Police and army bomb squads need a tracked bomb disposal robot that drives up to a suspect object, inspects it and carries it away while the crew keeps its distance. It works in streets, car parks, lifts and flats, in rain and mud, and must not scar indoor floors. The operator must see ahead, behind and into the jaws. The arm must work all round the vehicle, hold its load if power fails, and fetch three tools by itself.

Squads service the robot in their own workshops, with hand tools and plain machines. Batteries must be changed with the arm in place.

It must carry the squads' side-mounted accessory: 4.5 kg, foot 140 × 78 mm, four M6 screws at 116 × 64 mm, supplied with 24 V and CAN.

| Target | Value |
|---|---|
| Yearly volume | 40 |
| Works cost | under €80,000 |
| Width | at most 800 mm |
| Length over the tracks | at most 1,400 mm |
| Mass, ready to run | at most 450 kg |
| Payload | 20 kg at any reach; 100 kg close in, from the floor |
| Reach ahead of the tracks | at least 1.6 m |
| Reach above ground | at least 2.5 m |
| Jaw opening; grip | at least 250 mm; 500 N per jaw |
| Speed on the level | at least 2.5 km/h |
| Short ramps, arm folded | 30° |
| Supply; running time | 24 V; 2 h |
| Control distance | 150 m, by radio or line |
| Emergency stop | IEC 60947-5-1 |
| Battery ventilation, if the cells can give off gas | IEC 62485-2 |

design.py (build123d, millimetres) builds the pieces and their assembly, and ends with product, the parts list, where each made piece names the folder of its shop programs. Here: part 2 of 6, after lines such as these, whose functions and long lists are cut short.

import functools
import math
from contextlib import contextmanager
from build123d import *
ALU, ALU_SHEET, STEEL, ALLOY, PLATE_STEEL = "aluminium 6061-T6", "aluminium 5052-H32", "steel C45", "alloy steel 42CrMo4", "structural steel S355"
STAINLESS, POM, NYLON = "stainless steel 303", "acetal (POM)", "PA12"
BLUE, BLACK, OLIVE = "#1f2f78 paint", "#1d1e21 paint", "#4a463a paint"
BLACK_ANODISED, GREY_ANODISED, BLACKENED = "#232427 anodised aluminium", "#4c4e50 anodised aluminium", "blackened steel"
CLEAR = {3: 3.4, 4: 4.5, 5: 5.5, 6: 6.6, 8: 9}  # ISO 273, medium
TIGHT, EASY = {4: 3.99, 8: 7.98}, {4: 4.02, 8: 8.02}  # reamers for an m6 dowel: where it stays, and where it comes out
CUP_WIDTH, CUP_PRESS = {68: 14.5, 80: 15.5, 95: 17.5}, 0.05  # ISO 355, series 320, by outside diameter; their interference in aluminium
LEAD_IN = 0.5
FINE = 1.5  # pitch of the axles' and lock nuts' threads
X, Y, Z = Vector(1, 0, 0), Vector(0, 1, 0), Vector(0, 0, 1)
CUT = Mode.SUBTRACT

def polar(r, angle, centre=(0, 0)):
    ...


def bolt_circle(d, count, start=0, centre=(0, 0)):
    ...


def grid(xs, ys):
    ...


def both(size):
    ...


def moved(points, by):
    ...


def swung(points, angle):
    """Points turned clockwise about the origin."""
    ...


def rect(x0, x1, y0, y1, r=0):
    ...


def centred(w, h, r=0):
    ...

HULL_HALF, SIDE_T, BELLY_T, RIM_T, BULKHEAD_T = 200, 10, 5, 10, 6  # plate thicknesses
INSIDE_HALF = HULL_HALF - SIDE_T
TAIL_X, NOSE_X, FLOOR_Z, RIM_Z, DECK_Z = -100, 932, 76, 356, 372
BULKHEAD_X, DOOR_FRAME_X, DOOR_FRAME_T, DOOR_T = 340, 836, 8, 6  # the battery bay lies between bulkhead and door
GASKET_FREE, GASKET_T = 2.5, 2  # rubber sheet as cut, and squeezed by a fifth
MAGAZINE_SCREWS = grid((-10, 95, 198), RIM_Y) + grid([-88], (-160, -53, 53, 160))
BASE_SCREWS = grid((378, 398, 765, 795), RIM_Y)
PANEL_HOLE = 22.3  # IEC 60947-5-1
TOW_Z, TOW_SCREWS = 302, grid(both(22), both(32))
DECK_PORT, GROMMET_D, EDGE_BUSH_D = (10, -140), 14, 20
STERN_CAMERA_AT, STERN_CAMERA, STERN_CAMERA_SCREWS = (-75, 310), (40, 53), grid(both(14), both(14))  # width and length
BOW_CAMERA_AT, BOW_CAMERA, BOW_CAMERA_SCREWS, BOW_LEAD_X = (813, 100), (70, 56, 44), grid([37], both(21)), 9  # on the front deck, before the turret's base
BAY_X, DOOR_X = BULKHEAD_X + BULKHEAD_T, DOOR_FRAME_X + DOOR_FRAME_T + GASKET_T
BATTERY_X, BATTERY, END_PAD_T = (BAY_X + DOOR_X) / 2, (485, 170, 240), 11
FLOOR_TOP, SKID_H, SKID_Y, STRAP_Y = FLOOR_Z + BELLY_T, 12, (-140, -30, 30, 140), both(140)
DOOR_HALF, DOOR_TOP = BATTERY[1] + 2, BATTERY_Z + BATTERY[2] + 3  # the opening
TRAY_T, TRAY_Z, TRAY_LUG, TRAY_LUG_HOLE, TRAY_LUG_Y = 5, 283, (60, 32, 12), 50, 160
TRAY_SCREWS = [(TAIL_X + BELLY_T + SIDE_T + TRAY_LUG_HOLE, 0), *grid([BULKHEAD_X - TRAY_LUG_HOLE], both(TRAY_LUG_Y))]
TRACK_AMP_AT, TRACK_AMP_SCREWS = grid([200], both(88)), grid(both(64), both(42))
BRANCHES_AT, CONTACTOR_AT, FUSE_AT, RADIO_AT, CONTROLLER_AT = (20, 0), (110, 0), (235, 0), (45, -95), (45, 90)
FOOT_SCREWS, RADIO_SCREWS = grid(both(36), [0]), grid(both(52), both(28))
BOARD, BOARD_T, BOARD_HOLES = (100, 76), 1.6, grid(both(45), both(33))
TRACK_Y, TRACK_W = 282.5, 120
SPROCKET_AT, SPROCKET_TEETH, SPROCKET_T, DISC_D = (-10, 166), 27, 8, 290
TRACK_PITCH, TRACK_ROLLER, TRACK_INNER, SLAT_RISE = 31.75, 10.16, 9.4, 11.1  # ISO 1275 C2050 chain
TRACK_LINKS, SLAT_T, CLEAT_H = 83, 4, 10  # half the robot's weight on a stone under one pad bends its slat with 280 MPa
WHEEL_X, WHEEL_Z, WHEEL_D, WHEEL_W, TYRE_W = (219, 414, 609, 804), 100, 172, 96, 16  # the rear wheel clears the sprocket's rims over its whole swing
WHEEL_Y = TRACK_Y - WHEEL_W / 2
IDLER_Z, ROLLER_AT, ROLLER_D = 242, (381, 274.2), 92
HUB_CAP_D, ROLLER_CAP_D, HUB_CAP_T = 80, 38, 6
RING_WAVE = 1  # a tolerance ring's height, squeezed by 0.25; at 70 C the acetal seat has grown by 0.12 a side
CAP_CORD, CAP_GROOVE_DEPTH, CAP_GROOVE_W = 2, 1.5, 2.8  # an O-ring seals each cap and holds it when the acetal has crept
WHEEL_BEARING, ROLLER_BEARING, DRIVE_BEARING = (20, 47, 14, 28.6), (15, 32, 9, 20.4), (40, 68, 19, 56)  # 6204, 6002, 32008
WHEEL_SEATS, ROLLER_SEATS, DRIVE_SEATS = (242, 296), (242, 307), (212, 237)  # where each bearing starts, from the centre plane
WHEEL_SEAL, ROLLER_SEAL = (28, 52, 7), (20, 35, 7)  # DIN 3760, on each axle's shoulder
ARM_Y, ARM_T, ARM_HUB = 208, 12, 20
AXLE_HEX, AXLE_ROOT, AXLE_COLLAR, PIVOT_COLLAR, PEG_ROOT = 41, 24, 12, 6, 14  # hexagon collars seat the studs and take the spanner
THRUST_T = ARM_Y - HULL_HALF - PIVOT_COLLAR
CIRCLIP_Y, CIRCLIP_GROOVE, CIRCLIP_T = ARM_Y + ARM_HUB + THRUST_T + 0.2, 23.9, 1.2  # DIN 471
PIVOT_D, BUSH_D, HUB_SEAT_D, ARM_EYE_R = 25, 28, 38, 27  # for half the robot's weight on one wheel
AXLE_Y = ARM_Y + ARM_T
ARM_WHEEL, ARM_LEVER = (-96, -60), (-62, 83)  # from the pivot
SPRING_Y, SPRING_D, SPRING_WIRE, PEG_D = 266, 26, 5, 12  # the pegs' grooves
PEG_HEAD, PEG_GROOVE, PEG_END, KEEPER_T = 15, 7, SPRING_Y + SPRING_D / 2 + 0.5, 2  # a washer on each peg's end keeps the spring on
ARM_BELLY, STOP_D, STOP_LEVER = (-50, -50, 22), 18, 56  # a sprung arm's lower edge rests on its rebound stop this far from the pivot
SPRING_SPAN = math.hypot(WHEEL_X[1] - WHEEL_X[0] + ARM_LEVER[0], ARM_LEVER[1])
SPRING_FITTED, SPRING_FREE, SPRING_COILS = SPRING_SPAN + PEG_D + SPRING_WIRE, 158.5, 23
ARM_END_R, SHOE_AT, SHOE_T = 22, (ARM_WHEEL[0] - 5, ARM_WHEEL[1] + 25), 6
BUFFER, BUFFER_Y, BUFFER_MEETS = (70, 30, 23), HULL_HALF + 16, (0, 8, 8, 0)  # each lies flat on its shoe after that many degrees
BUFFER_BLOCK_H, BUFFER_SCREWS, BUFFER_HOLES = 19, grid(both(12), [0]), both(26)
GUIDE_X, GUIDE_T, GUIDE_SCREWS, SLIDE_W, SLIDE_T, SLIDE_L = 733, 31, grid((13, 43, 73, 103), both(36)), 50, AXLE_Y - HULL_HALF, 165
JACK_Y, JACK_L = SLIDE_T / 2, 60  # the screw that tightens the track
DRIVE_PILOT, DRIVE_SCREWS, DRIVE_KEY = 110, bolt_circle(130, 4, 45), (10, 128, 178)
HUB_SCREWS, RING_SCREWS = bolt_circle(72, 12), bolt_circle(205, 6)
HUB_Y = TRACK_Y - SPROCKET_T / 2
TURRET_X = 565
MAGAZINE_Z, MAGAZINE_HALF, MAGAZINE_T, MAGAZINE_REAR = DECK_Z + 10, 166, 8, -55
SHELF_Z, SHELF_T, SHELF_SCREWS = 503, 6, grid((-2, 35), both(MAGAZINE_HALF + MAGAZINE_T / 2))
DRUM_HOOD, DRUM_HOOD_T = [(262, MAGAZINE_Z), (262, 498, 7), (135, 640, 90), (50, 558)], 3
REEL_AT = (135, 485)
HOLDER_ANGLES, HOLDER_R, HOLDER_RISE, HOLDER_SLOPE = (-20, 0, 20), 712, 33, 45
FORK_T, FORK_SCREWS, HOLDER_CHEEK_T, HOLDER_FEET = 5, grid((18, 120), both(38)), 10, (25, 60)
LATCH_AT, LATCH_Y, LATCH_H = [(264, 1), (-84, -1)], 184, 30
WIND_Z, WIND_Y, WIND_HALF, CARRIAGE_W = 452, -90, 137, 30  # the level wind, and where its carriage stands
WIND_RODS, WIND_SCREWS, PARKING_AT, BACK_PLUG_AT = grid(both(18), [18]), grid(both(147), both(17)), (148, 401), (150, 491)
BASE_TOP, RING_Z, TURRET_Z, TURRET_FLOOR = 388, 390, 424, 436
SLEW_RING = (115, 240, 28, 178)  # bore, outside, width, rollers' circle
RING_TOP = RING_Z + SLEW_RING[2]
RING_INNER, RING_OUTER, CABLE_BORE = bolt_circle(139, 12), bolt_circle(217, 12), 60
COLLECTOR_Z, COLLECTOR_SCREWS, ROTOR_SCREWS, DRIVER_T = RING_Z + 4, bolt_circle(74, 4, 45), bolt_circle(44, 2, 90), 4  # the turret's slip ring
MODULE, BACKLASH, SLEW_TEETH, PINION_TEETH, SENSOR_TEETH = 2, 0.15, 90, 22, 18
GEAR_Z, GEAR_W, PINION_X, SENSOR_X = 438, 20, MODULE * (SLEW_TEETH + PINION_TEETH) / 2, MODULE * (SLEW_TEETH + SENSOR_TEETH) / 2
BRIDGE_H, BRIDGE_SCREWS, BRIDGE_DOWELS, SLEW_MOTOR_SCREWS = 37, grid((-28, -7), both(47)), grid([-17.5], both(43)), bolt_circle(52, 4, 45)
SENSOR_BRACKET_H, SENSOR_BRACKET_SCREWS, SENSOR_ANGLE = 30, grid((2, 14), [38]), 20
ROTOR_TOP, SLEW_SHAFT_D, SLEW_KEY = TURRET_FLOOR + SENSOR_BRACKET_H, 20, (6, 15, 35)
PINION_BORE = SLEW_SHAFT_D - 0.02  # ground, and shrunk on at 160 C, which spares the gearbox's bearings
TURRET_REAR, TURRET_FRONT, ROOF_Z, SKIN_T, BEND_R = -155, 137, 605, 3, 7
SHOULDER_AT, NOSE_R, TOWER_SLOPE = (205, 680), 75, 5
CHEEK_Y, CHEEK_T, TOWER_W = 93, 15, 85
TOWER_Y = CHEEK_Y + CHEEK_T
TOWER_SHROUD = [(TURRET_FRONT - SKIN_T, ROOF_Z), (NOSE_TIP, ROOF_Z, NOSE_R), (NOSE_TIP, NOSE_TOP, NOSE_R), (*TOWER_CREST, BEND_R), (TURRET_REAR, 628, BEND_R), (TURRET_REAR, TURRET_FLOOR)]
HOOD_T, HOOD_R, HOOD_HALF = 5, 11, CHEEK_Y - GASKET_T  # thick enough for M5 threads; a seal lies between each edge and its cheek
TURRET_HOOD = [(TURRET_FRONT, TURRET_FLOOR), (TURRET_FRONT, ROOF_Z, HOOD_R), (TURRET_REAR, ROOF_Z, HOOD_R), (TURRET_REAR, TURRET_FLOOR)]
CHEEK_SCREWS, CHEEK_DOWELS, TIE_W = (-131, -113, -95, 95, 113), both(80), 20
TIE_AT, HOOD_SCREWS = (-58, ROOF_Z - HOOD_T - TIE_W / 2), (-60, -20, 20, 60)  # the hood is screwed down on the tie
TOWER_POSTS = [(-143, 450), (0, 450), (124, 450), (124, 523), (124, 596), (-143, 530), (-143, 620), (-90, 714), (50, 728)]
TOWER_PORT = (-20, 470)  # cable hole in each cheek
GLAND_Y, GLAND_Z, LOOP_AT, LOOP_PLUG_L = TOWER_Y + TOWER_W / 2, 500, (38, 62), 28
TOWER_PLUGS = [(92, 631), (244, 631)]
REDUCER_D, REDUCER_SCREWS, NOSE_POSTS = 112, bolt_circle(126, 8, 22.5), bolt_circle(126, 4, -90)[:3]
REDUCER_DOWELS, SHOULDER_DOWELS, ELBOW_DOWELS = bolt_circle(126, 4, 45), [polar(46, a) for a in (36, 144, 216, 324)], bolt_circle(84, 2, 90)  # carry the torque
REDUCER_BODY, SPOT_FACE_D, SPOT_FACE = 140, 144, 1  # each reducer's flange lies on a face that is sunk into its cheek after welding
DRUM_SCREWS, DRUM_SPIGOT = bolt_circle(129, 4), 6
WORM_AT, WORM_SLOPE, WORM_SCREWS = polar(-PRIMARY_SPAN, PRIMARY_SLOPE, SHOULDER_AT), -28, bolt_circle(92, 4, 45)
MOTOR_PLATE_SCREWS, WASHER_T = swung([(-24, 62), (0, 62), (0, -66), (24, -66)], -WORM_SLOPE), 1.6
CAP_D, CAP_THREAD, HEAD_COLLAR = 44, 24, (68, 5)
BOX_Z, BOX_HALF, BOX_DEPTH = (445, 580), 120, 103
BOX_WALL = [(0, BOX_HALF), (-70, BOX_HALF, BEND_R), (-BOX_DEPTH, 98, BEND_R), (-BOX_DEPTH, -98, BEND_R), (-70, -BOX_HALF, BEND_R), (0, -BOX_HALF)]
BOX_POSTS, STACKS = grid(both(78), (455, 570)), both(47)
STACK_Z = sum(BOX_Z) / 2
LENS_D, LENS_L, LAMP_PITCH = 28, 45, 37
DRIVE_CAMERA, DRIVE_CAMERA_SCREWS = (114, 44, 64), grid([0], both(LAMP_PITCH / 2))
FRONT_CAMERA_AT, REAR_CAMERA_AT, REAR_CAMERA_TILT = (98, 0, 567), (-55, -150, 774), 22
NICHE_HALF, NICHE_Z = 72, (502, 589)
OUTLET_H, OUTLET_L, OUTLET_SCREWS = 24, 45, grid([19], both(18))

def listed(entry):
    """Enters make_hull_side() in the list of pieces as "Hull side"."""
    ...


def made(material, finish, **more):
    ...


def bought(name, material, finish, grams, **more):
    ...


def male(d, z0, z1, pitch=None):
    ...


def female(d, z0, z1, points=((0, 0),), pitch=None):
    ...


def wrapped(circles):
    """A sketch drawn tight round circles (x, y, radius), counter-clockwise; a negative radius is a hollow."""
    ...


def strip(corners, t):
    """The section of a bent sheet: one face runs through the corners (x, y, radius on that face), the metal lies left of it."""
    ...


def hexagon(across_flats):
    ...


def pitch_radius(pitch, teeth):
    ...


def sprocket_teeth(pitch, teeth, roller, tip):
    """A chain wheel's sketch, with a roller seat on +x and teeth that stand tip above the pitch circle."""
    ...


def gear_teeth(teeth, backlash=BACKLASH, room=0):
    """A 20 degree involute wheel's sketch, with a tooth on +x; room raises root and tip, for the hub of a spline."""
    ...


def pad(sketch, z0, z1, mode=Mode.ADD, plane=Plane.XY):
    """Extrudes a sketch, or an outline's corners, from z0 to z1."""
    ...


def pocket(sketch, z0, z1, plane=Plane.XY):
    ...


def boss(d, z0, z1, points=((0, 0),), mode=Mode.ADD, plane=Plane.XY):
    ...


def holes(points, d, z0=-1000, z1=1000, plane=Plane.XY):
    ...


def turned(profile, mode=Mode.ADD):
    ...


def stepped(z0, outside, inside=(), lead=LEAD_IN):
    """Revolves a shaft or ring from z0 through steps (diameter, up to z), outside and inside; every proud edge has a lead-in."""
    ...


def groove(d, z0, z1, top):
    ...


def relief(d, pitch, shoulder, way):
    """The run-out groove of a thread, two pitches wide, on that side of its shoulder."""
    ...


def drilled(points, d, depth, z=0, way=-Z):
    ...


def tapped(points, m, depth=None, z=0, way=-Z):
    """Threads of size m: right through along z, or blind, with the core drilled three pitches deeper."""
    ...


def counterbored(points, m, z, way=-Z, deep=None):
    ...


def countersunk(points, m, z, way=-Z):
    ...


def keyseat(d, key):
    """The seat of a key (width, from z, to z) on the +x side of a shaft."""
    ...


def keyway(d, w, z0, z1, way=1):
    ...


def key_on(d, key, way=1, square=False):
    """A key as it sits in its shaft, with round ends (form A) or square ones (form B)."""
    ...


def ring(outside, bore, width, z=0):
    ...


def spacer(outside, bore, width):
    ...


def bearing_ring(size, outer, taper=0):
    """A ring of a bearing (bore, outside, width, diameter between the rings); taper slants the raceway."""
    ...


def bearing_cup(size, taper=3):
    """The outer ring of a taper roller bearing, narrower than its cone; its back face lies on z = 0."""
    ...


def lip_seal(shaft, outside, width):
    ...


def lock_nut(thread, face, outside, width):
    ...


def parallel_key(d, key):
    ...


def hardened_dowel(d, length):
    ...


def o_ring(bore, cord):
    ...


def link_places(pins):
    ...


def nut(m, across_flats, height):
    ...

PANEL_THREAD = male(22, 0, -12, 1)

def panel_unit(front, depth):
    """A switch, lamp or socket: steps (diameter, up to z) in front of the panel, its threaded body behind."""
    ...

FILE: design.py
@bought("circular charging socket 22 mm with bayonet cap, 2 touch-proof poles, 32 A, key W", "zinc", "nickel", 65, threads=PANEL_THREAD)
def make_charge_socket():  # no signal plug fits it, and its plug fits no signal socket
    with BuildPart() as part:
        panel_unit([(30, 4), (29, 10), (34, 22)], 18)
        boss(3, *both(16.5), [(0, 7)], plane=Plane.YZ)  # bayonet pins
    return part.part


@made(NYLON, "black plastic")
def make_stern_camera_housing():
    width, length = STERN_CAMERA
    with BuildPart() as part:
        pad(centred(width, width, 3), 0, length)
        holes([(0, 0)], LENS_D + 0.2, length - LENS_L, length)
        holes([(0, 0)], 9)
        holes(STERN_CAMERA_SCREWS, CLEAR[4])
    return part.part


@made("rubber EPDM", "black rubber")
def make_stern_camera_gasket():
    with BuildPart() as part:
        pad(centred(STERN_CAMERA[0], STERN_CAMERA[0], 3), 0, GASKET_FREE)
        holes([(0, 0)], PANEL_HOLE)
        holes(STERN_CAMERA_SCREWS, CLEAR[4])
    return part.part


@made(NYLON, "black plastic")
def make_bow_camera_housing():  # its foot and its lead, which goes down into the hull, are bedded in sealant that is not drawn
    length, width, height = BOW_CAMERA
    eye = [(0, height / 2)]
    with BuildPart() as part:
        pad(rect(0, length, *both(width / 2), 6), 0, height)
        holes(eye, LENS_D + 0.2, length - LENS_L, length, Plane.YZ)
        holes(eye, 9, BOW_LEAD_X, length, Plane.YZ)
        holes([(BOW_LEAD_X, 0)], 10, 0, height / 2 + 6)
        holes(BOW_CAMERA_SCREWS, CLEAR[4])
    return part.part


@made(ALU, BLUE)
def make_tow_bracket():
    with BuildPart() as part:
        pad(centred(58, 86, 3), 0, 6)
        for s in both(1):
            pad(rect(s * 9, s * 15, *both(43)), 6, 28)
        holes([(0, 18)], TIGHT[8], plane=Plane.YZ)
        holes(TOW_SCREWS, CLEAR[6])
    return part.part


def dowel(d, length):
    with BuildPart() as part:
        stepped(0, [(d + 0.01, length)], lead=d / 10)  # m6
    return part.part


@hardened_dowel(8, 32)
def make_short_dowel():
    return dowel(8, 32)


@made(ALU, BLUE)
def make_battery_skid():  # the batteries slide out on these, level with the door's sill
    with BuildPart() as part:
        pad(rect(BAY_X, DOOR_FRAME_X, *both(8)), 0, SKID_H)
    return part.part


@made("rubber EPDM", "black rubber")
def make_battery_chock():
    with BuildPart() as part:
        pad([(-200, 0), (200, 0), (200, 8), (170, INSIDE_HALF - BATTERY[1]), (-170, INSIDE_HALF - BATTERY[1]), (-200, 8)], -6, 6)
    return part.part


@made("foam", "black rubber")
def make_battery_end_pad():  # closed-cell EPDM; the door squeezes both by a third, for batteries 2 longer or shorter
    with BuildPart() as part:
        pad(centred(260, 180, 4), 0, END_PAD_T)
    return part.part


@bought("lead-gel battery 12 V 150 Ah, 485 x 170 x 240, with a grip in each end", "lead and ABS", "grey plastic", 44000)
def make_battery():
    length, width, height = BATTERY
    with BuildPart() as part:
        pad(centred(length, width, 8), 0, height)
        pocket(rect(length / 2 - 60, length / 2, *both(width)), height - 24, height)
        boss(18, height - 24, height - 6, grid([length / 2 - 35], both(30)))  # terminals, toward the door
        for s in both(1):
            pocket(rect(s * (length / 2 - 18), s * length / 2, *both(45)), height - 54, height - 32)
    return part.part


@made(ALU, BLUE)
def make_battery_strap():  # keeps a battery from lifting
    with BuildPart() as part:
        pad(rect(BAY_X, DOOR_FRAME_X, DOOR_TOP, RIM_Z), *both(4))
    return part.part


@made("foam", "black rubber")
def make_strap_liner():  # squeezed by a quarter
    with BuildPart() as part:
        pad(centred(BATTERY[0] - 130, 8, 1), -4, 0)
    return part.part


@made(ALU, BLUE)
def make_tray_lug():
    length, width, t = TRAY_LUG
    with BuildPart() as part:
        pad([(0, -width / 2), (length, -width / 2, 8), (length, width / 2, 8), (0, width / 2)], -t, 0)
        tapped([(TRAY_LUG_HOLE, 0)], 6)
    return part.part


@made(ALU, "aluminium")
def make_electronics_tray():
    with BuildPart() as part:
        pad(rect(-45, 300, *both(170), 8), 0, TRAY_T)
        for s in both(1):
            pocket(rect(282, 320, s * 85, s * 125, 6), 0, TRAY_T)  # the track motors' cables
        holes(TRAY_SCREWS, CLEAR[6])
        tapped([p for at in TRACK_AMP_AT for p in moved(TRACK_AMP_SCREWS, at)] + moved(RADIO_SCREWS, RADIO_AT), 4)
        tapped([p for at in (BRANCHES_AT, CONTACTOR_AT, FUSE_AT) for p in moved(FOOT_SCREWS, at)], 4)
        tapped(moved(BOARD_HOLES, CONTROLLER_AT), 3)
    return part.part


def footed_box(length, width, height, screws):
    """A bought unit on a 3 mm foot."""
    with BuildPart() as part:
        pad(centred(2 * screws[-1][0] + 12, width, 4), 0, 3)
        pad(centred(length, width, 4), 3, height)
        holes(screws, CLEAR[4])
    return part.part


@bought("four-quadrant DC motor controller 24 V 80 A, CAN, with brake output and encoder input", "aluminium", "black anodised aluminium", 650)
def make_track_amplifier():
    return footed_box(116, 100, 40, TRACK_AMP_SCREWS)


@bought("DC contactor 24 V 200 A with two-channel safety relay", "PA6", "black plastic", 480)
def make_contactor():
    return footed_box(58, 48, 58, FOOT_SCREWS)


@bought("bolt-down fuse 150 A 32 V in holder", "PA6", "red plastic", 90)
def make_main_fuse():
    return footed_box(58, 30, 32, FOOT_SCREWS)


@bought("blade fuse block 32 V with minus bar, four fuses: 40 A, 25 A, 5 A and 5 A", "PA6", "black plastic", 80)
def make_branch_fuses():
    return footed_box(58, 30, 26, FOOT_SCREWS)


@bought("data and video radio 24 V 12 W with three video inputs, two of them feeding a camera, wire and fibre modem", "aluminium", "aluminium", 380)
def make_radio():
    return footed_box(92, 70, 30, RADIO_SCREWS)


def bare_board():
    with BuildPart() as part:
        pad(centred(*BOARD), 0, BOARD_T)
        holes(BOARD_HOLES, 3.2)
    return part.part


@made("FR4", "green plastic")
def make_controller_board():  # carries the tilt sensor
    return bare_board()


# ---------------------------------------------------------------- track drives

TRACK_MOTOR = "helical-bevel gear motor 24 V 800 W, 53 to 1, hollow shaft 35, with spring brake and encoder"


@bought(TRACK_MOTOR, "aluminium and steel", "grey paint", 13500, threads=female(8, 0, -16, DRIVE_SCREWS))
def make_track_gearmotor():
    with BuildPart() as part:
        pad([(-76, -76, 76), (90, -76, 8), (90, 76, 8), (-76, 76, 76)], -135, 0)
        boss(DRIVE_PILOT - 0.05, 0, 4)
        for d, x0, x1 in ((110, 90, 255), (102, 255, 297), (56, 297, 315)):  # motor, brake, encoder
            boss(d, x0, x1, [(0, -78)], plane=Plane.YZ)
        holes([(0, 0)], 50.1, -90, 0)
        holes([(0, 0)], 46.1, 0, 4)
        holes(DRIVE_SCREWS, 8, -16, 0)
    return part.part


@bought(TRACK_MOTOR, "steel", "steel", 700)
def make_track_gearmotor_output():
    with BuildPart() as part:
        stepped(-90, [(50, 0), (46, 4)], [(35, 4)])
        keyway(35, DRIVE_KEY[0], -90, 4)
    return part.part


@made(ALU, BLUE)
def make_drive_housing():
    seat = DRIVE_SEATS[1] + DRIVE_BEARING[2] - HULL_HALF
    with BuildPart() as part:
        bore, rib = DRIVE_BEARING[1] - CUP_PRESS, DRIVE_SEATS[0] + DRIVE_BEARING[2] - HULL_HALF  # both cups are pressed against the rib between them
        stepped(-5, [(DRIVE_PILOT - 0.05, 0), (176, 28), (86, seat + 10)], [(bore, rib), (60, DRIVE_SEATS[1] - HULL_HALF), (bore, seat + 10)])
        counterbored(DRIVE_SCREWS, 8, 28, deep=10)
    return part.part


@made(ALLOY, BLACKENED, threads=male(40, 200, 213, FINE))
def make_drive_shaft():  # z is the distance from the robot's centre plane
    with BuildPart() as part:
        stepped(120, [(34.97, 200), (DRIVE_BEARING[0], DRIVE_SEATS[1] + DRIVE_BEARING[2]), (50, 268), (90, HUB_Y), (39.95, HUB_Y + 14)])
        keyseat(35, DRIVE_KEY)
        holes(HUB_SCREWS, 6, 268, HUB_Y)  # M6
    return part.part


@bought("parallel key DIN 6885 A 10 x 8 x 50", "steel", "steel", 30)
def make_drive_key():
    return parallel_key(35, DRIVE_KEY)


@bought("taper roller bearing 32008 X, 40 x 68 x 19, cup 14.5 wide", "bearing steel", "ground steel", 170)
def make_drive_bearing_cone():
    return bearing_ring(DRIVE_BEARING, False, 3)


@bought("taper roller bearing 32008 X, 40 x 68 x 19, cup 14.5 wide", "bearing steel", "ground steel", 100)
def make_drive_bearing_cup():
    return bearing_cup(DRIVE_BEARING)


@bought("self-locking bearing nut KM8, M40 x 1.5", "steel", "steel", 80, threads=female(40, 0, 9, pitch=FINE))
def make_bearing_nut():
    return lock_nut(40, 50, 58, 9)


@bought("shaft seal 50 x 68 x 7", "rubber NBR", "black rubber", 12)
def make_drive_seal():
    return lip_seal(50, DRIVE_BEARING[1], 7)


@made(STEEL, BLACKENED)
def make_track_sprocket():
    with BuildPart() as part:
        pad(sprocket_teeth(TRACK_PITCH, SPROCKET_TEETH, TRACK_ROLLER, 5), 0, SPROCKET_T)
        holes([(0, 0)], 40)
        holes(bolt_circle(145, 6, 30), 48)  # let dirt out
        holes(HUB_SCREWS + RING_SCREWS, CLEAR[6])
    return part.part


@made(ALU, GREY_ANODISED)
def make_sprocket_disc():
    with BuildPart() as part:
        turned([(0, 8), (40, 8), (40, 0, LEAD_IN), (100, 0, LEAD_IN), (100, 32), (DISC_D, 32, 1), (DISC_D, 44, 2), (214, 44), (204, 50), (120, 56), (0, 56)])
        counterbored(HUB_SCREWS, 6, 56, deep=4)
    return part.part


@made(ALU, GREY_ANODISED)
def make_sprocket_ring():
    with BuildPart() as part:
        stepped(0, [(DISC_D, 12), (220, HUB_Y - WHEEL_Y)], [(190, HUB_Y - WHEEL_Y)], lead=1)
        tapped(RING_SCREWS, 6, 14, HUB_Y - WHEEL_Y)
    return part.part


# ---------------------------------------------------------------- tracks

@functools.cache
def track_layout():
    """The chain's pins, clockwise from the back of the sprocket, and the x at which the idler draws the chain tight."""
    bend = math.hypot(WHEEL_D / 2 - SLAT_RISE, TRACK_PITCH / 2)
    low = WHEEL_Z - WHEEL_D / 2 + SLAT_RISE + bend
    sprocket = (*SPROCKET_AT, pitch_radius(TRACK_PITCH, SPROCKET_TEETH))

    def lay(idler_x):
        circles = [sprocket, (idler_x, IDLER_Z, bend), (WHEEL_X[-1] + 10, low, bend), (WHEEL_X[0] - 20, low, bend), sprocket]
        leaves = [math.degrees(math.atan2(b[1] - a[1], b[0] - a[0]) + math.acos((a[2] - b[2]) / math.dist(a[:2], b[:2]))) for a, b in zip(circles, circles[1:])]
        path = [polar(r, a - (a - b) % 360 * k / 200, (x, z)) for (x, z, r), a, b in zip(circles, [180, *leaves], [*leaves, 100]) for k in range(201)]
        pins = [path[0]]
        for a, b in zip(path, path[1:]):
            while math.dist(pins[-1], b) >= TRACK_PITCH:
                way, start = (Vector(b) - Vector(a)).normalized(), Vector(a) - Vector(pins[-1])
                pin = Vector(a) + way * (math.sqrt(start.dot(way) ** 2 - start.dot(start) + TRACK_PITCH ** 2) - start.dot(way))
                pins.append((pin.X, pin.Y))
        return pins
    idler_x = 940
    for _ in range(8):
        pins = lay(idler_x)
        idler_x += (pins[TRACK_LINKS][1] - SPROCKET_AT[1]) / 1.7
    return pins[:TRACK_LINKS], round(idler_x, 2)


@bought(f"rubber-top roller chain C2050, {TRACK_LINKS} pitches with loose pins, pads vulcanised onto {SLAT_T} mm slats of tempered 42CrMo4 with guide tabs", "steel", "blackened steel", 12750)
def make_track_chain():
    inner, outer, cranked = (track_link(ends) for ends in ((0, 0), (1, 1), (0, 1)))
    links = [inner, outer] * (TRACK_LINKS // 2) + [cranked]
    return Part(Compound([link.moved(place) for link, place in zip(links, link_places(track_layout()[0]))]).wrapped)


def track_link(ends):
    """A link with its slat; each end is narrow, with a roller (0), or wide, with a pin (1)."""
    with BuildPart() as link:
        pad(rect(*both(14.5), SLAT_RISE, SLAT_RISE + SLAT_T), *both(TRACK_W / 2 - 1))
        for way, wide in zip(both(1), ends):
            face, pin = TRACK_INNER / 2 + wide * 2.1, [(way * TRACK_PITCH / 2, 0)]
            pad([(-7, SLAT_RISE), (-2, SLAT_RISE - 22), (2, SLAT_RISE - 22), (7, SLAT_RISE)], way * 27, way * 30)  # guide tab
            for s in both(1):
                pad([(way * x, y) for x, y in ((0, -7.5), (19, -7.5), (23, -4), (23, 4), (9, SLAT_RISE), (0, SLAT_RISE))], s * face, s * (face + 2))
            boss(5 if wide else TRACK_ROLLER, -face, face, pin)
            if not wide:
                holes(pin, 5.2)
    return link.part.solid()


@bought(f"pad 27 x {TRACK_W} x {CLEAT_H} of the rubber-top chain, vulcanised on by the chain's maker", "rubber NR", "#2f2e2d rubber", 34)
def make_track_pad():  # it comes on its link, and a worn one is changed with the link
    with BuildPart() as part:
        with BuildSketch():
            Rectangle(27, TRACK_W)
        with BuildSketch(Plane.XY.offset(CLEAT_H)):
            Rectangle(17, TRACK_W - 6)
        loft()
    return part.part


# ---------------------------------------------------------------- wheels and suspension

def spool(d, waist, bearing, seats, seal, cap):
    """A wheel of two tyres, between which the track's chain and guide tabs run."""
    inner, outer = seats[0] + bearing[2] - WHEEL_Y, seats[1] - WHEEL_Y
    seat = bearing[1] + 2 * RING_WAVE
    with BuildPart() as part:
        stepped(0, [(d, WHEEL_W)], [(seal[1], seal[2]), (seat, inner), (bearing[1] - 6, outer), (seat, WHEEL_W - HUB_CAP_T), (cap, WHEEL_W)], lead=1)
        groove(waist, TYRE_W, WHEEL_W - TYRE_W, d)
    return part.part


@made(POM, "#505154 plastic")
def make_road_wheel():
    return spool(WHEEL_D, 112, WHEEL_BEARING, WHEEL_SEATS, WHEEL_SEAL, HUB_CAP_D)


@made(POM, "#505154 plastic")
def make_return_roller():
    return spool(ROLLER_D, 44, ROLLER_BEARING, ROLLER_SEATS, ROLLER_SEAL, ROLLER_CAP_D)


def tolerance_ring(bearing):
    _, outside, width, _ = bearing
    return ring(outside + 2 * RING_WAVE + 0.08, outside - 0.02, width)


@bought("corrugated tolerance ring AN 47 x 14, for a 49 bore", "stainless spring steel 301", "stainless steel", 7)
def make_wheel_tolerance_ring():
    return tolerance_ring(WHEEL_BEARING)


@bought("corrugated tolerance ring AN 32 x 9, for a 34 bore", "stainless spring steel 301", "stainless steel", 3)
def make_roller_tolerance_ring():
    return tolerance_ring(ROLLER_BEARING)


def hub_cap(d):
    with BuildPart() as part:
        stepped(0, [(d + 0.08, HUB_CAP_T)])
        groove(d - 2 * CAP_GROOVE_DEPTH, (HUB_CAP_T - CAP_GROOVE_W) / 2, (HUB_CAP_T + CAP_GROOVE_W) / 2, d + 1)
        tapped([(0, 0)], 6)  # a long screw in place of the grub screw jacks the cap off the axle's end
    return part.part


@listed({"bought": "ORING 77x2"})
def make_wheel_cap_ring():
    return o_ring(HUB_CAP_D - 2 * CAP_GROOVE_DEPTH, CAP_CORD)


@listed({"bought": "ORING 35x2"})
def make_roller_cap_ring():
    return o_ring(ROLLER_CAP_D - 2 * CAP_GROOVE_DEPTH, CAP_CORD)


@made(POM, "#2a2b2e plastic")
def make_wheel_cap():
    return hub_cap(HUB_CAP_D)


@made(POM, "#2a2b2e plastic")
def make_roller_cap():
    return hub_cap(ROLLER_CAP_D)


@bought("sealed ball bearing 6204-2RS, 20 x 47 x 14, greased for life", "bearing steel", "ground steel", 38)
def make_wheel_bearing_inner():
    return bearing_ring(WHEEL_BEARING, False)


@bought("sealed ball bearing 6204-2RS, 20 x 47 x 14, greased for life", "bearing steel", "ground steel", 68)
def make_wheel_bearing_outer():
    return bearing_ring(WHEEL_BEARING, True)


@bought("sealed ball bearing 6002-2RS, 15 x 32 x 9, greased for life", "bearing steel", "ground steel", 10)
def make_roller_bearing_inner():
    return bearing_ring(ROLLER_BEARING, False)


@bought("sealed ball bearing 6002-2RS, 15 x 32 x 9, greased for life", "bearing steel", "ground steel", 20)
def make_roller_bearing_outer():
    return bearing_ring(ROLLER_BEARING, True)


@bought("shaft seal with dust lip 28 x 52 x 7, DIN 3760 AS", "rubber NBR", "black rubber", 16)
def make_wheel_seal():
    return lip_seal(*WHEEL_SEAL)


@bought("shaft seal with dust lip 20 x 35 x 7, DIN 3760 AS", "rubber NBR", "black rubber", 7)
def make_roller_seal():
    return lip_seal(*ROLLER_SEAL)


@made(ALU, "aluminium")
def make_wheel_spacer():
    return spacer(27, 20.2, WHEEL_SEATS[1] - WHEEL_SEATS[0] - WHEEL_BEARING[2])


@made(ALU, "aluminium")
def make_roller_spacer():
    return spacer(20, 15.2, ROLLER_SEATS[1] - ROLLER_SEATS[0] - ROLLER_BEARING[2])


@made(ALLOY, "zinc steel", threads=male(AXLE_ROOT, -11.5, -3, FINE) + male(20, 102, 89, FINE))
def make_wheel_axle():
    with BuildPart() as part:
        stepped(-11.5, [(AXLE_ROOT, 0), (WHEEL_SEAL[0], WHEEL_SEATS[0] - AXLE_Y), (WHEEL_BEARING[0], 102)])
        pad(hexagon(AXLE_HEX), 0, AXLE_COLLAR)  # 250 N m give 52 kN; the track's peak pull on an idler needs 32 kN to keep this face shut
        relief(AXLE_ROOT, FINE, 0, -1)
    return part.part


@made(STAINLESS, "stainless steel", threads=male(12, -18, -8) + male(12, 123.5, 115.5))
def make_roller_axle():
    with BuildPart() as part:
        stepped(-18, [(12, 0), (ROLLER_SEAL[0], ROLLER_SEATS[0] - HULL_HALF), (ROLLER_BEARING[0], 112.5), (12, 123.5)])
        pad(hexagon(27), 0, AXLE_COLLAR)
    return part.part


def swing_arm(*lever):
    x, top = SHOE_AT
    pad(wrapped([(0, 0, ARM_EYE_R), *lever, (*ARM_WHEEL, ARM_END_R), ARM_BELLY]), 0, ARM_T)
    pad([(x - 20, top), (x - 20, top - 5), (x - 12, ARM_WHEEL[1] - 5), (x + 40, ARM_WHEEL[1]), (x + 40, top)], 0, ARM_T)  # the shoe's seat
    pocket(rect(x - 50, x + 41, top, top + 50, 5), 0, ARM_T)
    holes([(0, 0)], HUB_SEAT_D)
    holes([ARM_WHEEL], AXLE_ROOT)  # M24 x 1.5


@made(PLATE_STEEL, OLIVE, threads=female(AXLE_ROOT, 0, ARM_T, [ARM_WHEEL], FINE) + female(PEG_ROOT, 0, ARM_T, [ARM_LEVER], FINE))
def make_bell_crank():
    with BuildPart() as part:
        swing_arm((8, 48, -20), (*ARM_LEVER, 13), (-43, 12, -14))
        holes([ARM_LEVER], PEG_ROOT)  # M14 x 1.5
    return part.part


@made(PLATE_STEEL, OLIVE, threads=female(AXLE_ROOT, 0, ARM_T, [ARM_WHEEL], FINE))
def make_swing_arm():
    with BuildPart() as part:
        swing_arm()
    return part.part


@made(PLATE_STEEL, OLIVE)
def make_buffer_shoe():
    with BuildPart() as part:
        pad(centred(*BUFFER[:2], 2), 0, SHOE_T)
    return part.part


@made(PLATE_STEEL, OLIVE)
def make_arm_hub():  # welded in, and then bored for the bush
    with BuildPart() as part:
        stepped(0, [(HUB_SEAT_D - 0.05, ARM_T), (44, ARM_HUB)], [(BUSH_D, ARM_HUB)])
    return part.part


@bought("steel-backed PTFE composite bush 25 x 28 x 20, ISO 3547, bore 25.00 to 25.08 once pressed in", "steel", "bronze", 18)
def make_arm_bush():  # half the robot's weight on the wheel presses its edge with 80 MPa, of 250
    return ring(BUSH_D + 0.04, PIVOT_D, ARM_HUB)


@made(POM, "black plastic")
def make_thrust_washer():
    return ring(40, PIVOT_D + 0.3, THRUST_T)


@bought("shaft circlip DIN 471 25 x 1.2, groove 23.9 x 1.3", "spring steel", BLACKENED, 1.8, flexible=True)
def make_pivot_circlip():
    with BuildPart() as part:
        boss(CIRCLIP_GROOVE + 4.8, 0, CIRCLIP_T, [(0, 0.6)])
        pad(rect(*both(6), -15.6, 0, 1), 0, CIRCLIP_T)
        holes([(0, 0)], CIRCLIP_GROOVE)
        pocket(rect(*both(2), -20, 0), 0, CIRCLIP_T)
        holes(grid(both(4), [-13.6]), 2)  # for the pliers
    return part.part


def pivot_pin(*peg):
    clip = CIRCLIP_Y - HULL_HALF
    stepped(-21, [(20, 0), (PIVOT_D - 0.05, clip + 3.3), *peg])
    groove(CIRCLIP_GROOVE, clip - 0.1, clip + CIRCLIP_T, PIVOT_D)
    pad(hexagon(AXLE_HEX), 0, PIVOT_COLLAR)  # held while the nut takes 150 N m; half the robot's weight on the wheel then presses the hull with 57 MPa


PIVOT_THREADS = male(20, -21, -8, FINE)


@made(ALLOY, "zinc steel", threads=PIVOT_THREADS)
def make_pivot_pin():
    with BuildPart() as part:
        pivot_pin()
    return part.part


@made(ALLOY, "zinc steel", threads=PIVOT_THREADS)
def make_anchor_pin():
    hook = SPRING_Y - HULL_HALF
    with BuildPart() as part:
        pivot_pin((PEG_HEAD, PEG_END - HULL_HALF))
        tapped([(0, 0)], 6, 10, PEG_END - HULL_HALF)
        groove(PEG_D, hook - PEG_GROOVE / 2, hook + PEG_GROOVE / 2, PEG_HEAD)  # for the spring's hook
    return part.part


@made(ALLOY, "zinc steel", threads=male(PEG_ROOT, -11.5, -3, FINE))
def make_spring_peg():
    hook = SPRING_Y - AXLE_Y
    with BuildPart() as part:
        stepped(-11.5, [(PEG_ROOT, 0), (18, hook - 14), (PEG_HEAD, PEG_END - AXLE_Y)])
        tapped([(0, 0)], 6, 10, PEG_END - AXLE_Y)
        pad(hexagon(24), 0, AXLE_COLLAR)  # 60 N m give 21 kN; the spring's 1,000 N need 12 kN to keep this face shut
        relief(PEG_ROOT, FINE, 0, -1)
        groove(PEG_D, hook - PEG_GROOVE / 2, hook + PEG_GROOVE / 2, PEG_HEAD)
    return part.part


@bought("large washer ISO 7094 M6, 6.6 x 22 x 2", "stainless steel", "stainless steel", 5.5)
def make_keeper_washer():
    return ring(22, CLEAR[6], KEEPER_T)


@made(ALLOY, "zinc steel", threads=male(12, -18, -8))
def make_rebound_stop():  # keeps the spring at its preload when the wheel hangs, and then carries 830 N
    with BuildPart() as part:
        stepped(-18, [(12, 0), (STOP_D, AXLE_Y - HULL_HALF + 1)])
        pad(hexagon(24), 0, PIVOT_COLLAR)
    return part.part


@made("spring steel", BLACKENED)
def make_suspension_spring():
    eye = (SPRING_FITTED - SPRING_SPAN) / 2
    with BuildPart() as part:
        boss(SPRING_D, 0, SPRING_FITTED)
        holes([(0, 0)], SPRING_D - 2 * SPRING_WIRE)
        holes([(0, eye), (0, eye + SPRING_SPAN)], PEG_HEAD, plane=Plane.XZ)  # the hooks' eyes
    return part.part


@made(ALU, BLACK_ANODISED)
def make_buffer_block():
    with BuildPart() as part:
        pad(centred(BUFFER[0], BUFFER_BLOCK_H, 1), 0, 32)
        counterbored(BUFFER_SCREWS, 6, 32)
        holes(grid(BUFFER_HOLES, [BUFFER_Y - HULL_HALF]), CLEAR[6], plane=Plane.XZ)
    return part.part


@bought("rubber buffer rail 70 x 30 x 23 on a steel back with two M6 holes, 70 Shore A, 1,000 N/mm", "rubber NR", "black rubber", 130,
        threads=female(6, BUFFER[2], BUFFER[2] - 8, grid(BUFFER_HOLES, [0])))
def make_rubber_buffer():  # with 20 kg at full reach a front one bears 0.7 MPa and gives 1.5
    length, width, height = BUFFER
    with BuildPart() as part:
        pad(centred(length, width, 3), 0, height)
        holes(grid(BUFFER_HOLES, [0]), 6, height - 8, height)
    return part.part


@made(ALU, "#4a463a anodised aluminium")
def make_tensioner_guide():
    with BuildPart() as part:
        pad(rect(0, 120, *both(45), 3), 0, GUIDE_T)
        pocket(rect(18, 140, *both(SLIDE_W / 2 + 0.2), 7), 0, SLIDE_T)
        holes(GUIDE_SCREWS, CLEAR[6])
        holes([(0, JACK_Y)], 8, 0, 18, Plane.YZ)  # M8, for the jack screw
    return part.part


@listed({"bought": f"ISO4017 M8x{JACK_L}", "finish": "stainless steel"})
def make_jack_screw():
    with BuildPart() as part:
        pad(hexagon(13), 0, 5.3)
        boss(8, -JACK_L, 0)
    return part.part


@listed({"bought": "ISO4032 M8", "finish": "stainless steel"})
def make_jack_nut():
    return nut(8, 13, 6.8)


@made(PLATE_STEEL, BLACKENED, threads=female(AXLE_ROOT, 0, SLIDE_T, pitch=FINE))
def make_tensioner_slide():
    with BuildPart() as part:
        half = SLIDE_W / 2
        pad([(-SLIDE_L, -half, 8), (half, -half, half), (half, half, half), (-SLIDE_L, half, 8)], 0, SLIDE_T)
        holes([(0, 0)], AXLE_ROOT)  # M24 x 1.5
    return part.part


# ---------------------------------------------------------------- tool magazine

@made(ALU, BLACK)
def make_magazine_base():
    with BuildPart() as part:
        pad(rect(TAIL_X, 280, *both(195), 6), 0, MAGAZINE_Z - DECK_Z)
        pocket(rect(-40, 248, *both(MAGAZINE_HALF), 8), 0, MAGAZINE_Z - DECK_Z)
        holes(MAGAZINE_SCREWS, CLEAR[6])
    return part.part

@made(ALU, BLACK)
def make_magazine_side():
    with BuildPart() as part:
        pad([(MAGAZINE_REAR, MAGAZINE_Z), *DRUM_HOOD, (DRUM_HOOD[-1][0], SHELF_Z), (MAGAZINE_REAR, SHELF_Z)], 0, MAGAZINE_T)
        holes([REEL_AT], CLEAR[8])
        tapped([(x, SHELF_Z, MAGAZINE_T / 2) for x, _ in SHELF_SCREWS[::2]], 4, 12, way=-Y)
    return part.part


@made(ALU_SHEET, BLACK)
def make_drum_hood():
    with BuildPart() as part:
        pad(strip(DRUM_HOOD, DRUM_HOOD_T), *both(MAGAZINE_HALF))
    return part.part


@made(ALU, BLACK)
def make_magazine_back():
    with BuildPart() as part:
        pad(rect(*both(MAGAZINE_HALF), MAGAZINE_Z, SHELF_Z), 0, SKIN_T)
        pocket(rect(*both(135), 420, 485, 6), 0, SKIN_T)  # the level wind's eye runs along here
        holes(moved(WIND_SCREWS, (0, WIND_Z)), CLEAR[5])
        holes([PARKING_AT], 16.3)
        holes([BACK_PLUG_AT], 9)  # to grease the level wind
    return part.part


@made(ALU, BLACK)
def make_latch_lug():
    with BuildPart() as part:
        pad([(-9, 0), (9, 0), (9, 40, 3), (-9, 40, 3)], 0, 12)
        tapped([(0, LATCH_H)], 8)
    return part.part


@made(ALU, BLACK)
def make_latch_keeper():
    with BuildPart() as part:
        pad(rect(-40.3, -0.3, 0, 44, 2), *both(LATCH_Y - MAGAZINE_HALF - MAGAZINE_T))
        drilled([(-0.3, LATCH_H, 0)], 5.1, 10, way=-X)
    return part.part


@bought("index plunger M8 with red knob, pin 5", "steel", "#d8452a plastic", 25, threads=male(8, 0, -12))
def make_latch_plunger():
    with BuildPart() as part:
        stepped(-19, [(5, -12), (8, 0), (12, 6), (16, 20)])
    return part.part


REEL = "motor-driven fibre-optic cable reel, 200 m, with rotary joint and a gear motor 24 V 40 W in its hub, CAN"
LEVEL_WIND = "level wind: lead screw slide, stroke 244, with ceramic eye and stepper motor 24 V 10 W, CAN"


@bought(REEL, "steel", "steel", 1700, threads=female(8, -MAGAZINE_HALF, 16 - MAGAZINE_HALF) + female(8, MAGAZINE_HALF, MAGAZINE_HALF - 16))
def make_reel_axle():
    with BuildPart() as part:
        stepped(-MAGAZINE_HALF, [(36, -130.2), (20, -120), (56, 30), (20, 130.2), (36, MAGAZINE_HALF)], lead=0)
        for s in both(1):
            holes([(0, 0)], 8, s * MAGAZINE_HALF, s * (MAGAZINE_HALF - 16))
    return part.part


@bought(REEL, "ABS", "dark grey plastic", 3800)
def make_reel_drum():
    with BuildPart() as part:
        stepped(-130, [(170, -125), (140, 125), (170, 130)], [(20.1, -121), (58, 31), (20.1, 130)], lead=0)
    return part.part


@bought(LEVEL_WIND, "aluminium and steel", "black anodised aluminium", 850, threads=female(5, 0, 12, WIND_SCREWS))
def make_level_wind():
    with BuildPart() as part:
        for s in both(1):
            pad(rect(s * WIND_HALF, s * (WIND_HALF + 22), *both(26), 2), 0, 34)
        boss(10, *both(WIND_HALF), WIND_RODS, plane=Plane.YZ)  # screw and guide rod
        pad(rect(WIND_HALF - 8, WIND_HALF + 27, *both(17.5), 4), 34, 76)  # motor
        holes(WIND_SCREWS, 5, 0, 12)
    return part.part


@bought(LEVEL_WIND, "bronze", "bronze", 250)
def make_level_wind_carriage():
    with BuildPart() as part:
        pad(centred(CARRIAGE_W, 56, 3), 4, 32)
        boss(18, -14, 4)  # takes the guide hose
        holes(WIND_RODS, 10.1, plane=Plane.YZ)
        turned([(0, -14), (8, -14), (8, 22), (16, 32), (0, 32)], CUT)
    return part.part


@bought("keyed hybrid connector M22, one fibre and 4 poles 5 A, plug and panel socket", "zinc", "black plastic", 70, threads=PANEL_THREAD)
def make_reel_plug():
    with BuildPart() as part:
        panel_unit([(30, 4), (26, 8), (30, 22), (20, LOOP_PLUG_L)], 12)
    return part.part


@made(ALU, BLACK)
def make_magazine_shelf():
    rim = [polar(r, 180 + a, (TURRET_X, 0)) for r, a in ((598, -25), (724, -25), (734, -10), (734, 10), (724, 25), (598, 25))]
    with BuildPart() as part:
        pad([(46, -180, 4), (46, 180, 4), *[(x, y, 8) for x, y in rim]], 0, SHELF_T)
        holes(SHELF_SCREWS, CLEAR[4])
        for angle in HOLDER_ANGLES:
            holes(grid(HOLDER_FEET, both(FORK_SCREWS[1][1])), CLEAR[5], plane=Plane(holder_place(angle)))
    return part.part


def holder_place(angle):
    """The holders stand on a circle about the turret, so that the gripper meets each one square."""
    return Pos(TURRET_X, 0) * Rot(0, 0, angle) * Pos(-HOLDER_R, 0)


@made(ALU, BLACK)
def make_holder_cheek():
    middle = HOLDER_CHEEK_T / 2
    with BuildPart() as part:
        pad([(2, -HOLDER_RISE), (106, -HOLDER_RISE), (106, 106, 2), (2, 2)], 0, HOLDER_CHEEK_T)
        pocket([(36, -8, 5), (92, -8, 5), (92, 58, 5), (76, 58, 5), (36, 18, 5)], 0, HOLDER_CHEEK_T)
        tapped([(x, -HOLDER_RISE, middle) for x in HOLDER_FEET], 5, 12, way=Y)
        tapped([(*polar(s, HOLDER_SLOPE), middle) for s, _ in FORK_SCREWS[::2]], 6, 13, way=Vector(polar(1, HOLDER_SLOPE - 90)))
    return part.part


@made(ALU, GREY_ANODISED)
def make_tool_fork():
    with BuildPart() as part:
        pad([(0, -53, 4), (160, -53, 4), (160, -24, 3), (146, -17, 6), (42, -17, 8), (42, 17, 8), (146, 17, 6), (160, 24, 3), (160, 53, 4), (0, 53, 4)], 0, FORK_T)
        with Locations(*[(x, y, FORK_T) for x, y in FORK_SCREWS]):
            CounterSinkHole(CLEAR[6] / 2, 13.5 / 2, counter_sink_angle=90)
    return part.part


# ---------------------------------------------------------------- turret

@made(ALU, BLACK_ANODISED)
def make_turret_base():
    with BuildPart() as part:
        pad(rect(-198, 246, *both(194), 10), DECK_Z, BASE_TOP)
        boss(160, BASE_TOP, RING_Z)
        boss(SLEW_RING[0] - 0.05, RING_Z, RING_Z + 4)
        holes([(0, 0)], CABLE_BORE)
        holes(moved(BASE_SCREWS, (-TURRET_X, 0)), CLEAR[8])
        counterbored(RING_INNER, 8, DECK_Z, Z, 9)
        tapped(COLLECTOR_SCREWS, 4, 10, COLLECTOR_Z)
    return part.part


COLLECTOR = "sealed flanged capsule slip ring 58 x 90 with plugs, 2 ways 50 A, 8 ways 5 A and two coaxial ways"


@bought(COLLECTOR, "aluminium", "black anodised aluminium", 380)
def make_collector_stator():
    with BuildPart() as part:
        stepped(ROTOR_TOP - 90, [(58, COLLECTOR_Z), (84, COLLECTOR_Z + 7), (58, ROTOR_TOP - 9)])
        holes([(0, 0)], 36.1, COLLECTOR_Z, ROTOR_TOP)
        holes(COLLECTOR_SCREWS, CLEAR[4])
    return part.part


@bought(COLLECTOR, "PBT", "brass", 220, threads=female(3, ROTOR_TOP, ROTOR_TOP - 7, ROTOR_SCREWS))
def make_collector_rotor():
    with BuildPart() as part:
        stepped(COLLECTOR_Z, [(36, ROTOR_TOP - 8), (54, ROTOR_TOP)])
        holes(ROTOR_SCREWS, 3, ROTOR_TOP - 7, ROTOR_TOP)
    return part.part


@made(ALU, "aluminium")
def make_collector_arm():  # turns the slip ring's rotor with the turret
    feet = moved(SENSOR_BRACKET_SCREWS, (SENSOR_X, 0))
    with BuildPart() as part:
        pad(wrapped([(0, 0, 28), (*feet[1], 7)]), 0, DRIVER_T)
        holes([(0, 0)], 32)
        holes(ROTOR_SCREWS, CLEAR[3])
        holes(feet, CLEAR[4])
    return part.part


@made(ALU, BLACK_ANODISED)
def make_base_clamp():
    with BuildPart() as part:
        pad(centred(56, 22, 3), 0, 22)
        counterbored(grid(both(15), [0]), 8, 22)
    return part.part


SLEW_BEARING = "bolted crossed roller bearing 115 x 240 x 28, static 135 kN"


@bought(SLEW_BEARING, "bearing steel", "ground steel", 2829, threads=female(8, 0, SLEW_RING[2], RING_INNER))
def make_slew_ring_inner():
    with BuildPart() as part:
        add(bearing_ring(SLEW_RING, False))
        tapped(RING_INNER, 8)
    return part.part


@bought(SLEW_BEARING, "bearing steel", "blackened steel", 3971)
def make_slew_ring_outer():
    with BuildPart() as part:
        add(bearing_ring(SLEW_RING, True))
        counterbored(RING_OUTER, 8, 0, Z, 8.6)
    return part.part


@made(ALLOY, BLACKENED)
def make_slew_gear():  # its teeth are induction-hardened
    top, pilot = GEAR_Z + GEAR_W, SLEW_RING[0] - 0.22  # the play allows for hardening, and takes a quarter of the backlash at most
    with BuildPart() as part:
        pad(gear_teeth(SLEW_TEETH), GEAR_Z, top)
        turned([(0, RING_TOP - 4), (pilot, RING_TOP - 4, LEAD_IN), (pilot, RING_TOP), (160, RING_TOP, LEAD_IN), (160, GEAR_Z), (0, GEAR_Z)])
        holes([(0, 0)], 104)
        counterbored(RING_INNER, 8, top, deep=22)
    return part.part


@made(ALU, BLACK_ANODISED)
def make_turret_floor():
    with BuildPart() as part:
        pad(rect(TURRET_REAR, TURRET_FRONT, *both(TOWER_Y + TOWER_W)), TURRET_Z, TURRET_FLOOR)
        boss(248, RING_TOP - 3, TURRET_Z)
        holes([(0, 0)], SLEW_RING[1] + 0.05, RING_TOP - 3, RING_TOP)
        holes([(0, 0)], 196)
        tapped(RING_OUTER, 8)
        holes(grid(CHEEK_SCREWS, both(CHEEK_Y + CHEEK_T / 2)), CLEAR[8])
        holes(grid(CHEEK_DOWELS, both(CHEEK_Y + CHEEK_T / 2)), TIGHT[8])
        tapped(moved(BRIDGE_SCREWS, (-PINION_X, 0)), 6)
        holes(moved(BRIDGE_DOWELS, (-PINION_X, 0)), TIGHT[8])
        tapped(swung(moved(SENSOR_BRACKET_SCREWS, (SENSOR_X, 0)), -SENSOR_ANGLE), 4, 7.5, TURRET_FLOOR)
    return part.part


@made(ALU, "aluminium")
def make_slew_bridge():  # two dowels hold the mesh; each takes 3,200 N when the clutch slips
    with BuildPart() as part:
        pad(centred(72, 110, 4), BRIDGE_H - 12, BRIDGE_H)
        for s in both(1):
            pad(rect(-36, 8, s * 34, s * 55, 4), 0, BRIDGE_H - 12)
        holes([(0, 0)], 40)
        counterbored(BRIDGE_SCREWS, 6, BRIDGE_H, deep=3)
        drilled(BRIDGE_DOWELS, EASY[8], 12, 0, Z)
        counterbored(SLEW_MOTOR_SCREWS, 5, BRIDGE_H - 12, Z)
    return part.part


SLEW_MOTOR = "brushless planetary gear motor 24 V 150 W, 288 to 1, with Hall sensors, slip clutch, spring brake and encoder"


@bought(SLEW_MOTOR, "steel", "grey paint", 2400, threads=female(5, 0, -10, SLEW_MOTOR_SCREWS))
def make_slew_gearmotor():
    with BuildPart() as part:
        stepped(-126, [(56, -102), (72, -62), (68, 0), (39.95, 5)], lead=1)
        holes([(0, 0)], SLEW_SHAFT_D + 0.1, -20, 5)
        holes(SLEW_MOTOR_SCREWS, 5, -10, 0)
    return part.part


@bought(SLEW_MOTOR, "steel", "steel", 125)
def make_slew_gearmotor_shaft():
    with BuildPart() as part:
        stepped(-20, [(SLEW_SHAFT_D, 36)])
        for way in both(1):
            key_on(SLEW_SHAFT_D, SLEW_KEY, way, square=True)
    return part.part


@made("case-hardening steel 16MnCr5", BLACKENED)
def make_slew_pinion():  # case-hardened; when the clutch slips, its roots bear 330 MPa and its flanks 1,030
    with BuildPart() as part:
        pad(gear_teeth(PINION_TEETH), 0, GEAR_W + 2)
        holes([(0, 0)], PINION_BORE)
        for way in both(1):  # 1.4 tooth heights of rim stand over each
            keyway(SLEW_SHAFT_D, SLEW_KEY[0], 0, GEAR_W + 2, way)
    return part.part


@made("phosphor bronze", "bronze")
def make_sensor_pinion():
    with BuildPart() as part:
        pad(gear_teeth(SENSOR_TEETH), 0, 12)
        holes([(0, 0)], 6.05)
    return part.part


@made(ALU, "aluminium")
def make_sensor_bracket():
    with BuildPart() as part:
        pad([(-14, -14, 3), (14, -14, 3), (21, 24, 3), (21, 46, 3), (-14, 46, 3)], SENSOR_BRACKET_H - 6, SENSOR_BRACKET_H)
        pad(rect(-5, 21, 30, 46, 3), 0, SENSOR_BRACKET_H - 6)
        tapped([(0, 0)], 12)
        holes(SENSOR_BRACKET_SCREWS, CLEAR[4])
    return part.part


SLEW_SENSOR = "multiturn absolute encoder 36 mm, CAN, shaft 6, threaded bush M12"


@bought(SLEW_SENSOR, "aluminium", "black plastic", 90, threads=male(12, 0, -6))
def make_slew_encoder():
    with BuildPart() as part:
        stepped(-6, [(12, 0), (36, 26)])
        holes([(0, 0)], 6.1, -6, 10)
    return part.part


@bought(SLEW_SENSOR, "steel", "steel", 8)
def make_slew_encoder_shaft():
    with BuildPart() as part:
        stepped(-21, [(6, 10)])
    return part.part


def tower_outline(foot):
    return [(TURRET_FRONT, foot), (TURRET_FRONT, ROOF_Z), *TOWER_SHROUD[1:-1], (TURRET_REAR, foot)]


def turret_cheek(reducer_hole, outer_face):
    """Inner face, seat, dowel holes and foot are cut in one set-up on the welded tower, and two dowels place the foot on the floor."""
    pad(tower_outline(TURRET_FLOOR), 0, CHEEK_T)
    holes([SHOULDER_AT], REDUCER_D)
    holes([SHOULDER_AT], SPOT_FACE_D, outer_face - SPOT_FACE, outer_face + SPOT_FACE)
    holes(moved(REDUCER_SCREWS, SHOULDER_AT), reducer_hole)
    holes(moved(REDUCER_DOWELS, SHOULDER_AT), EASY[8])
    holes([TOWER_PORT], 30)
    tapped(TOWER_POSTS, 5)
    tapped(moved(MOTOR_PLATE_SCREWS, WORM_AT), 6)
    tapped([(x, TURRET_FLOOR, CHEEK_T / 2) for x in CHEEK_SCREWS], 8, 20, way=Y)
    drilled([(x, TURRET_FLOOR, CHEEK_T / 2) for x in CHEEK_DOWELS], EASY[8], 12, way=Y)


@made(ALU, BLACK)
def make_left_cheek():
    with BuildPart() as part:
        turret_cheek(CLEAR[8], 0)
        countersunk([TIE_AT], 6, 0, Z)
        countersunk(moved(DRUM_SCREWS, SHOULDER_AT), 6, SPOT_FACE, Z)
    return part.part


@made(ALU, BLACK)
def make_right_cheek():
    with BuildPart() as part:
        turret_cheek(8, CHEEK_T)  # M8
        countersunk([TIE_AT], 6, CHEEK_T)
    return part.part


@made(ALU, "aluminium")
def make_tower_tie():  # keeps the two cheeks parallel, and holds the hood
    with BuildPart() as part:
        pad(centred(2 * CHEEK_Y, TIE_W, 1), *both(TIE_W / 2))
        tapped(grid(HOOD_SCREWS, [0]), 6)
        for s in both(1):
            tapped([(s * CHEEK_Y, 0, 0)], 6, 17, way=X * -s)
    return part.part


@made(ALU_SHEET, BLACK)
def make_tower_shroud():
    with BuildPart() as part:
        pad(strip(TOWER_SHROUD, SKIN_T), 0, TOWER_W)
        holes([(GLAND_Z, TOWER_W / 2)], 16.3, TURRET_REAR, TURRET_REAR + SKIN_T, Plane.YZ)
    return part.part


@bought("cable gland M16 x 1.5, brass", "brass", "nickel", 22, threads=male(16, 0, -9, FINE))
def make_cable_gland():
    with BuildPart() as part:
        pad(hexagon(20), 0, 12)
        stepped(-9, [(16, 0), (18, 18)], lead=0)
        holes([(0, 0)], 11)
    return part.part


@bought("gland lock nut M16 x 1.5, 5 high", "brass", "nickel", 7, threads=female(16, 0, 5, pitch=FINE))
def make_gland_nut():
    return nut(16, 20, 5)


@made(ALU_SHEET, BLACK)
def make_tower_front():
    with BuildPart() as part:
        pad(rect(*both(TOWER_W / 2), TURRET_FLOOR, ROOF_Z), 0, SKIN_T)
    return part.part


@made(ALU_SHEET, BLACK)
def make_turret_hood():  # lifts off with the front camera and the boards, and lays slew drive, encoder and slip ring open
    with BuildPart() as part:
        pad(strip(TURRET_HOOD, HOOD_T), *both(HOOD_HALF))
        holes(grid([TIE_AT[0]], HOOD_SCREWS), CLEAR[6], -ROOF_Z, HOOD_T - ROOF_Z, Plane.XZ)
        rear, front = (Plane((x, 0, 0), x_dir=-Z, z_dir=X) for x in (TURRET_REAR, TURRET_FRONT - HOOD_T))
        pocket(rect(*both(NICHE_HALF), *NICHE_Z, 4), 0, HOOD_T, front)
        for y in STACKS:
            pocket(rect(y - 24, y + 24, STACK_Z - 38, STACK_Z + 38, 6), 0, HOOD_T, rear)  # the plugs of each stack of boards
        holes(BOX_POSTS, 5, 0, HOOD_T, rear)  # M5
        holes([(y + v, STACK_Z + u) for y in STACKS for u, v in BOARD_HOLES], 3, 0, HOOD_T, rear)  # M3
        holes(moved(DRIVE_CAMERA_SCREWS, FRONT_CAMERA_AT), 4, -ROOF_Z, HOOD_T - ROOF_Z, Plane.XZ)  # M4
        holes([(LOOP_AT[0], -LOOP_AT[1])], EDGE_BUSH_D, -ROOF_Z, HOOD_T - ROOF_Z, Plane.XZ)  # the arm's cable loop
        holes(moved(OUTLET_SCREWS, (LOOP_AT[0], -LOOP_AT[1])), 5, -ROOF_Z, HOOD_T - ROOF_Z, Plane.XZ)  # M5
    return part.part


@made("rubber EPDM", "black rubber")
def make_hood_seal():
    with BuildPart() as part:
        pad(strip(TURRET_HOOD, HOOD_T), 0, GASKET_FREE)
    return part.part


def tower_cover():
    pad(tower_outline(TURRET_Z), 0, SKIN_T)
    holes(TOWER_POSTS + moved(NOSE_POSTS, SHOULDER_AT), CLEAR[5])


@made(ALU, BLACK, threads=female(CAP_THREAD, 0, SKIN_T, [WORM_AT], 1))
def make_left_tower_cover():
    with BuildPart() as part:
        tower_cover()
        holes([WORM_AT], CAP_THREAD)  # M24 x 1, over the clutch
    return part.part


@made(ALU, BLACK)
def make_right_tower_cover():
    with BuildPart() as part:
        tower_cover()
        holes(TOWER_PLUGS, 9)  # to oil the chain
    return part.part


@bought("push-in blanking plug for a 9 mm hole, head 15", "PA6", "chrome", 1)
def make_blanking_plug():
    with BuildPart() as part:
        turned([(0, 0), (7.4, 0), (7.4, -6), (8.4, -6), (9.7, -SKIN_T), (8.9, -SKIN_T), (8.9, 0), (15, 0), (15, 2.5, 1.5), (0, 2.5)])
        for size in ((2, 12), (12, 2)):
            pocket(centred(*size), -6, 0)
    return part.part


@made(STAINLESS, "stainless steel", threads=male(CAP_THREAD, -5, -2, 1))
def make_access_cap():
    with BuildPart() as part:
        turned([(0, -5), (CAP_THREAD, -5, LEAD_IN), (CAP_THREAD, 0), (CAP_D, 0, LEAD_IN), (CAP_D, 5, 2), (0, 5)])
        relief(CAP_THREAD, 1, 0, -1)
        drilled(grid(both(12), [0]), 4.2, 2.5, 5)  # for a pin spanner
    return part.part


@bought("flat gasket 24.5 x 40 x 2", "rubber NBR", "black rubber", 2)
def make_cap_gasket():
    return ring(40, CAP_THREAD + 0.5, GASKET_T)


@made(ALU_SHEET, BLACK)
def make_box_wall():
    with BuildPart() as part:
        pad(strip(BOX_WALL, SKIN_T), BOX_Z[0] + SKIN_T, BOX_Z[1] - SKIN_T)
        holes(BOX_POSTS, CLEAR[5], plane=Plane.YZ)
    return part.part


@made(ALU_SHEET, BLACK)
def make_box_end():
    with BuildPart() as part:
        pad(BOX_WALL, 0, SKIN_T)
    return part.part


@made("FR4", "green plastic")
def make_joint_amplifier():
    return bare_board()


@made("FR4", "green plastic")
def make_junction_board():
    return bare_board()
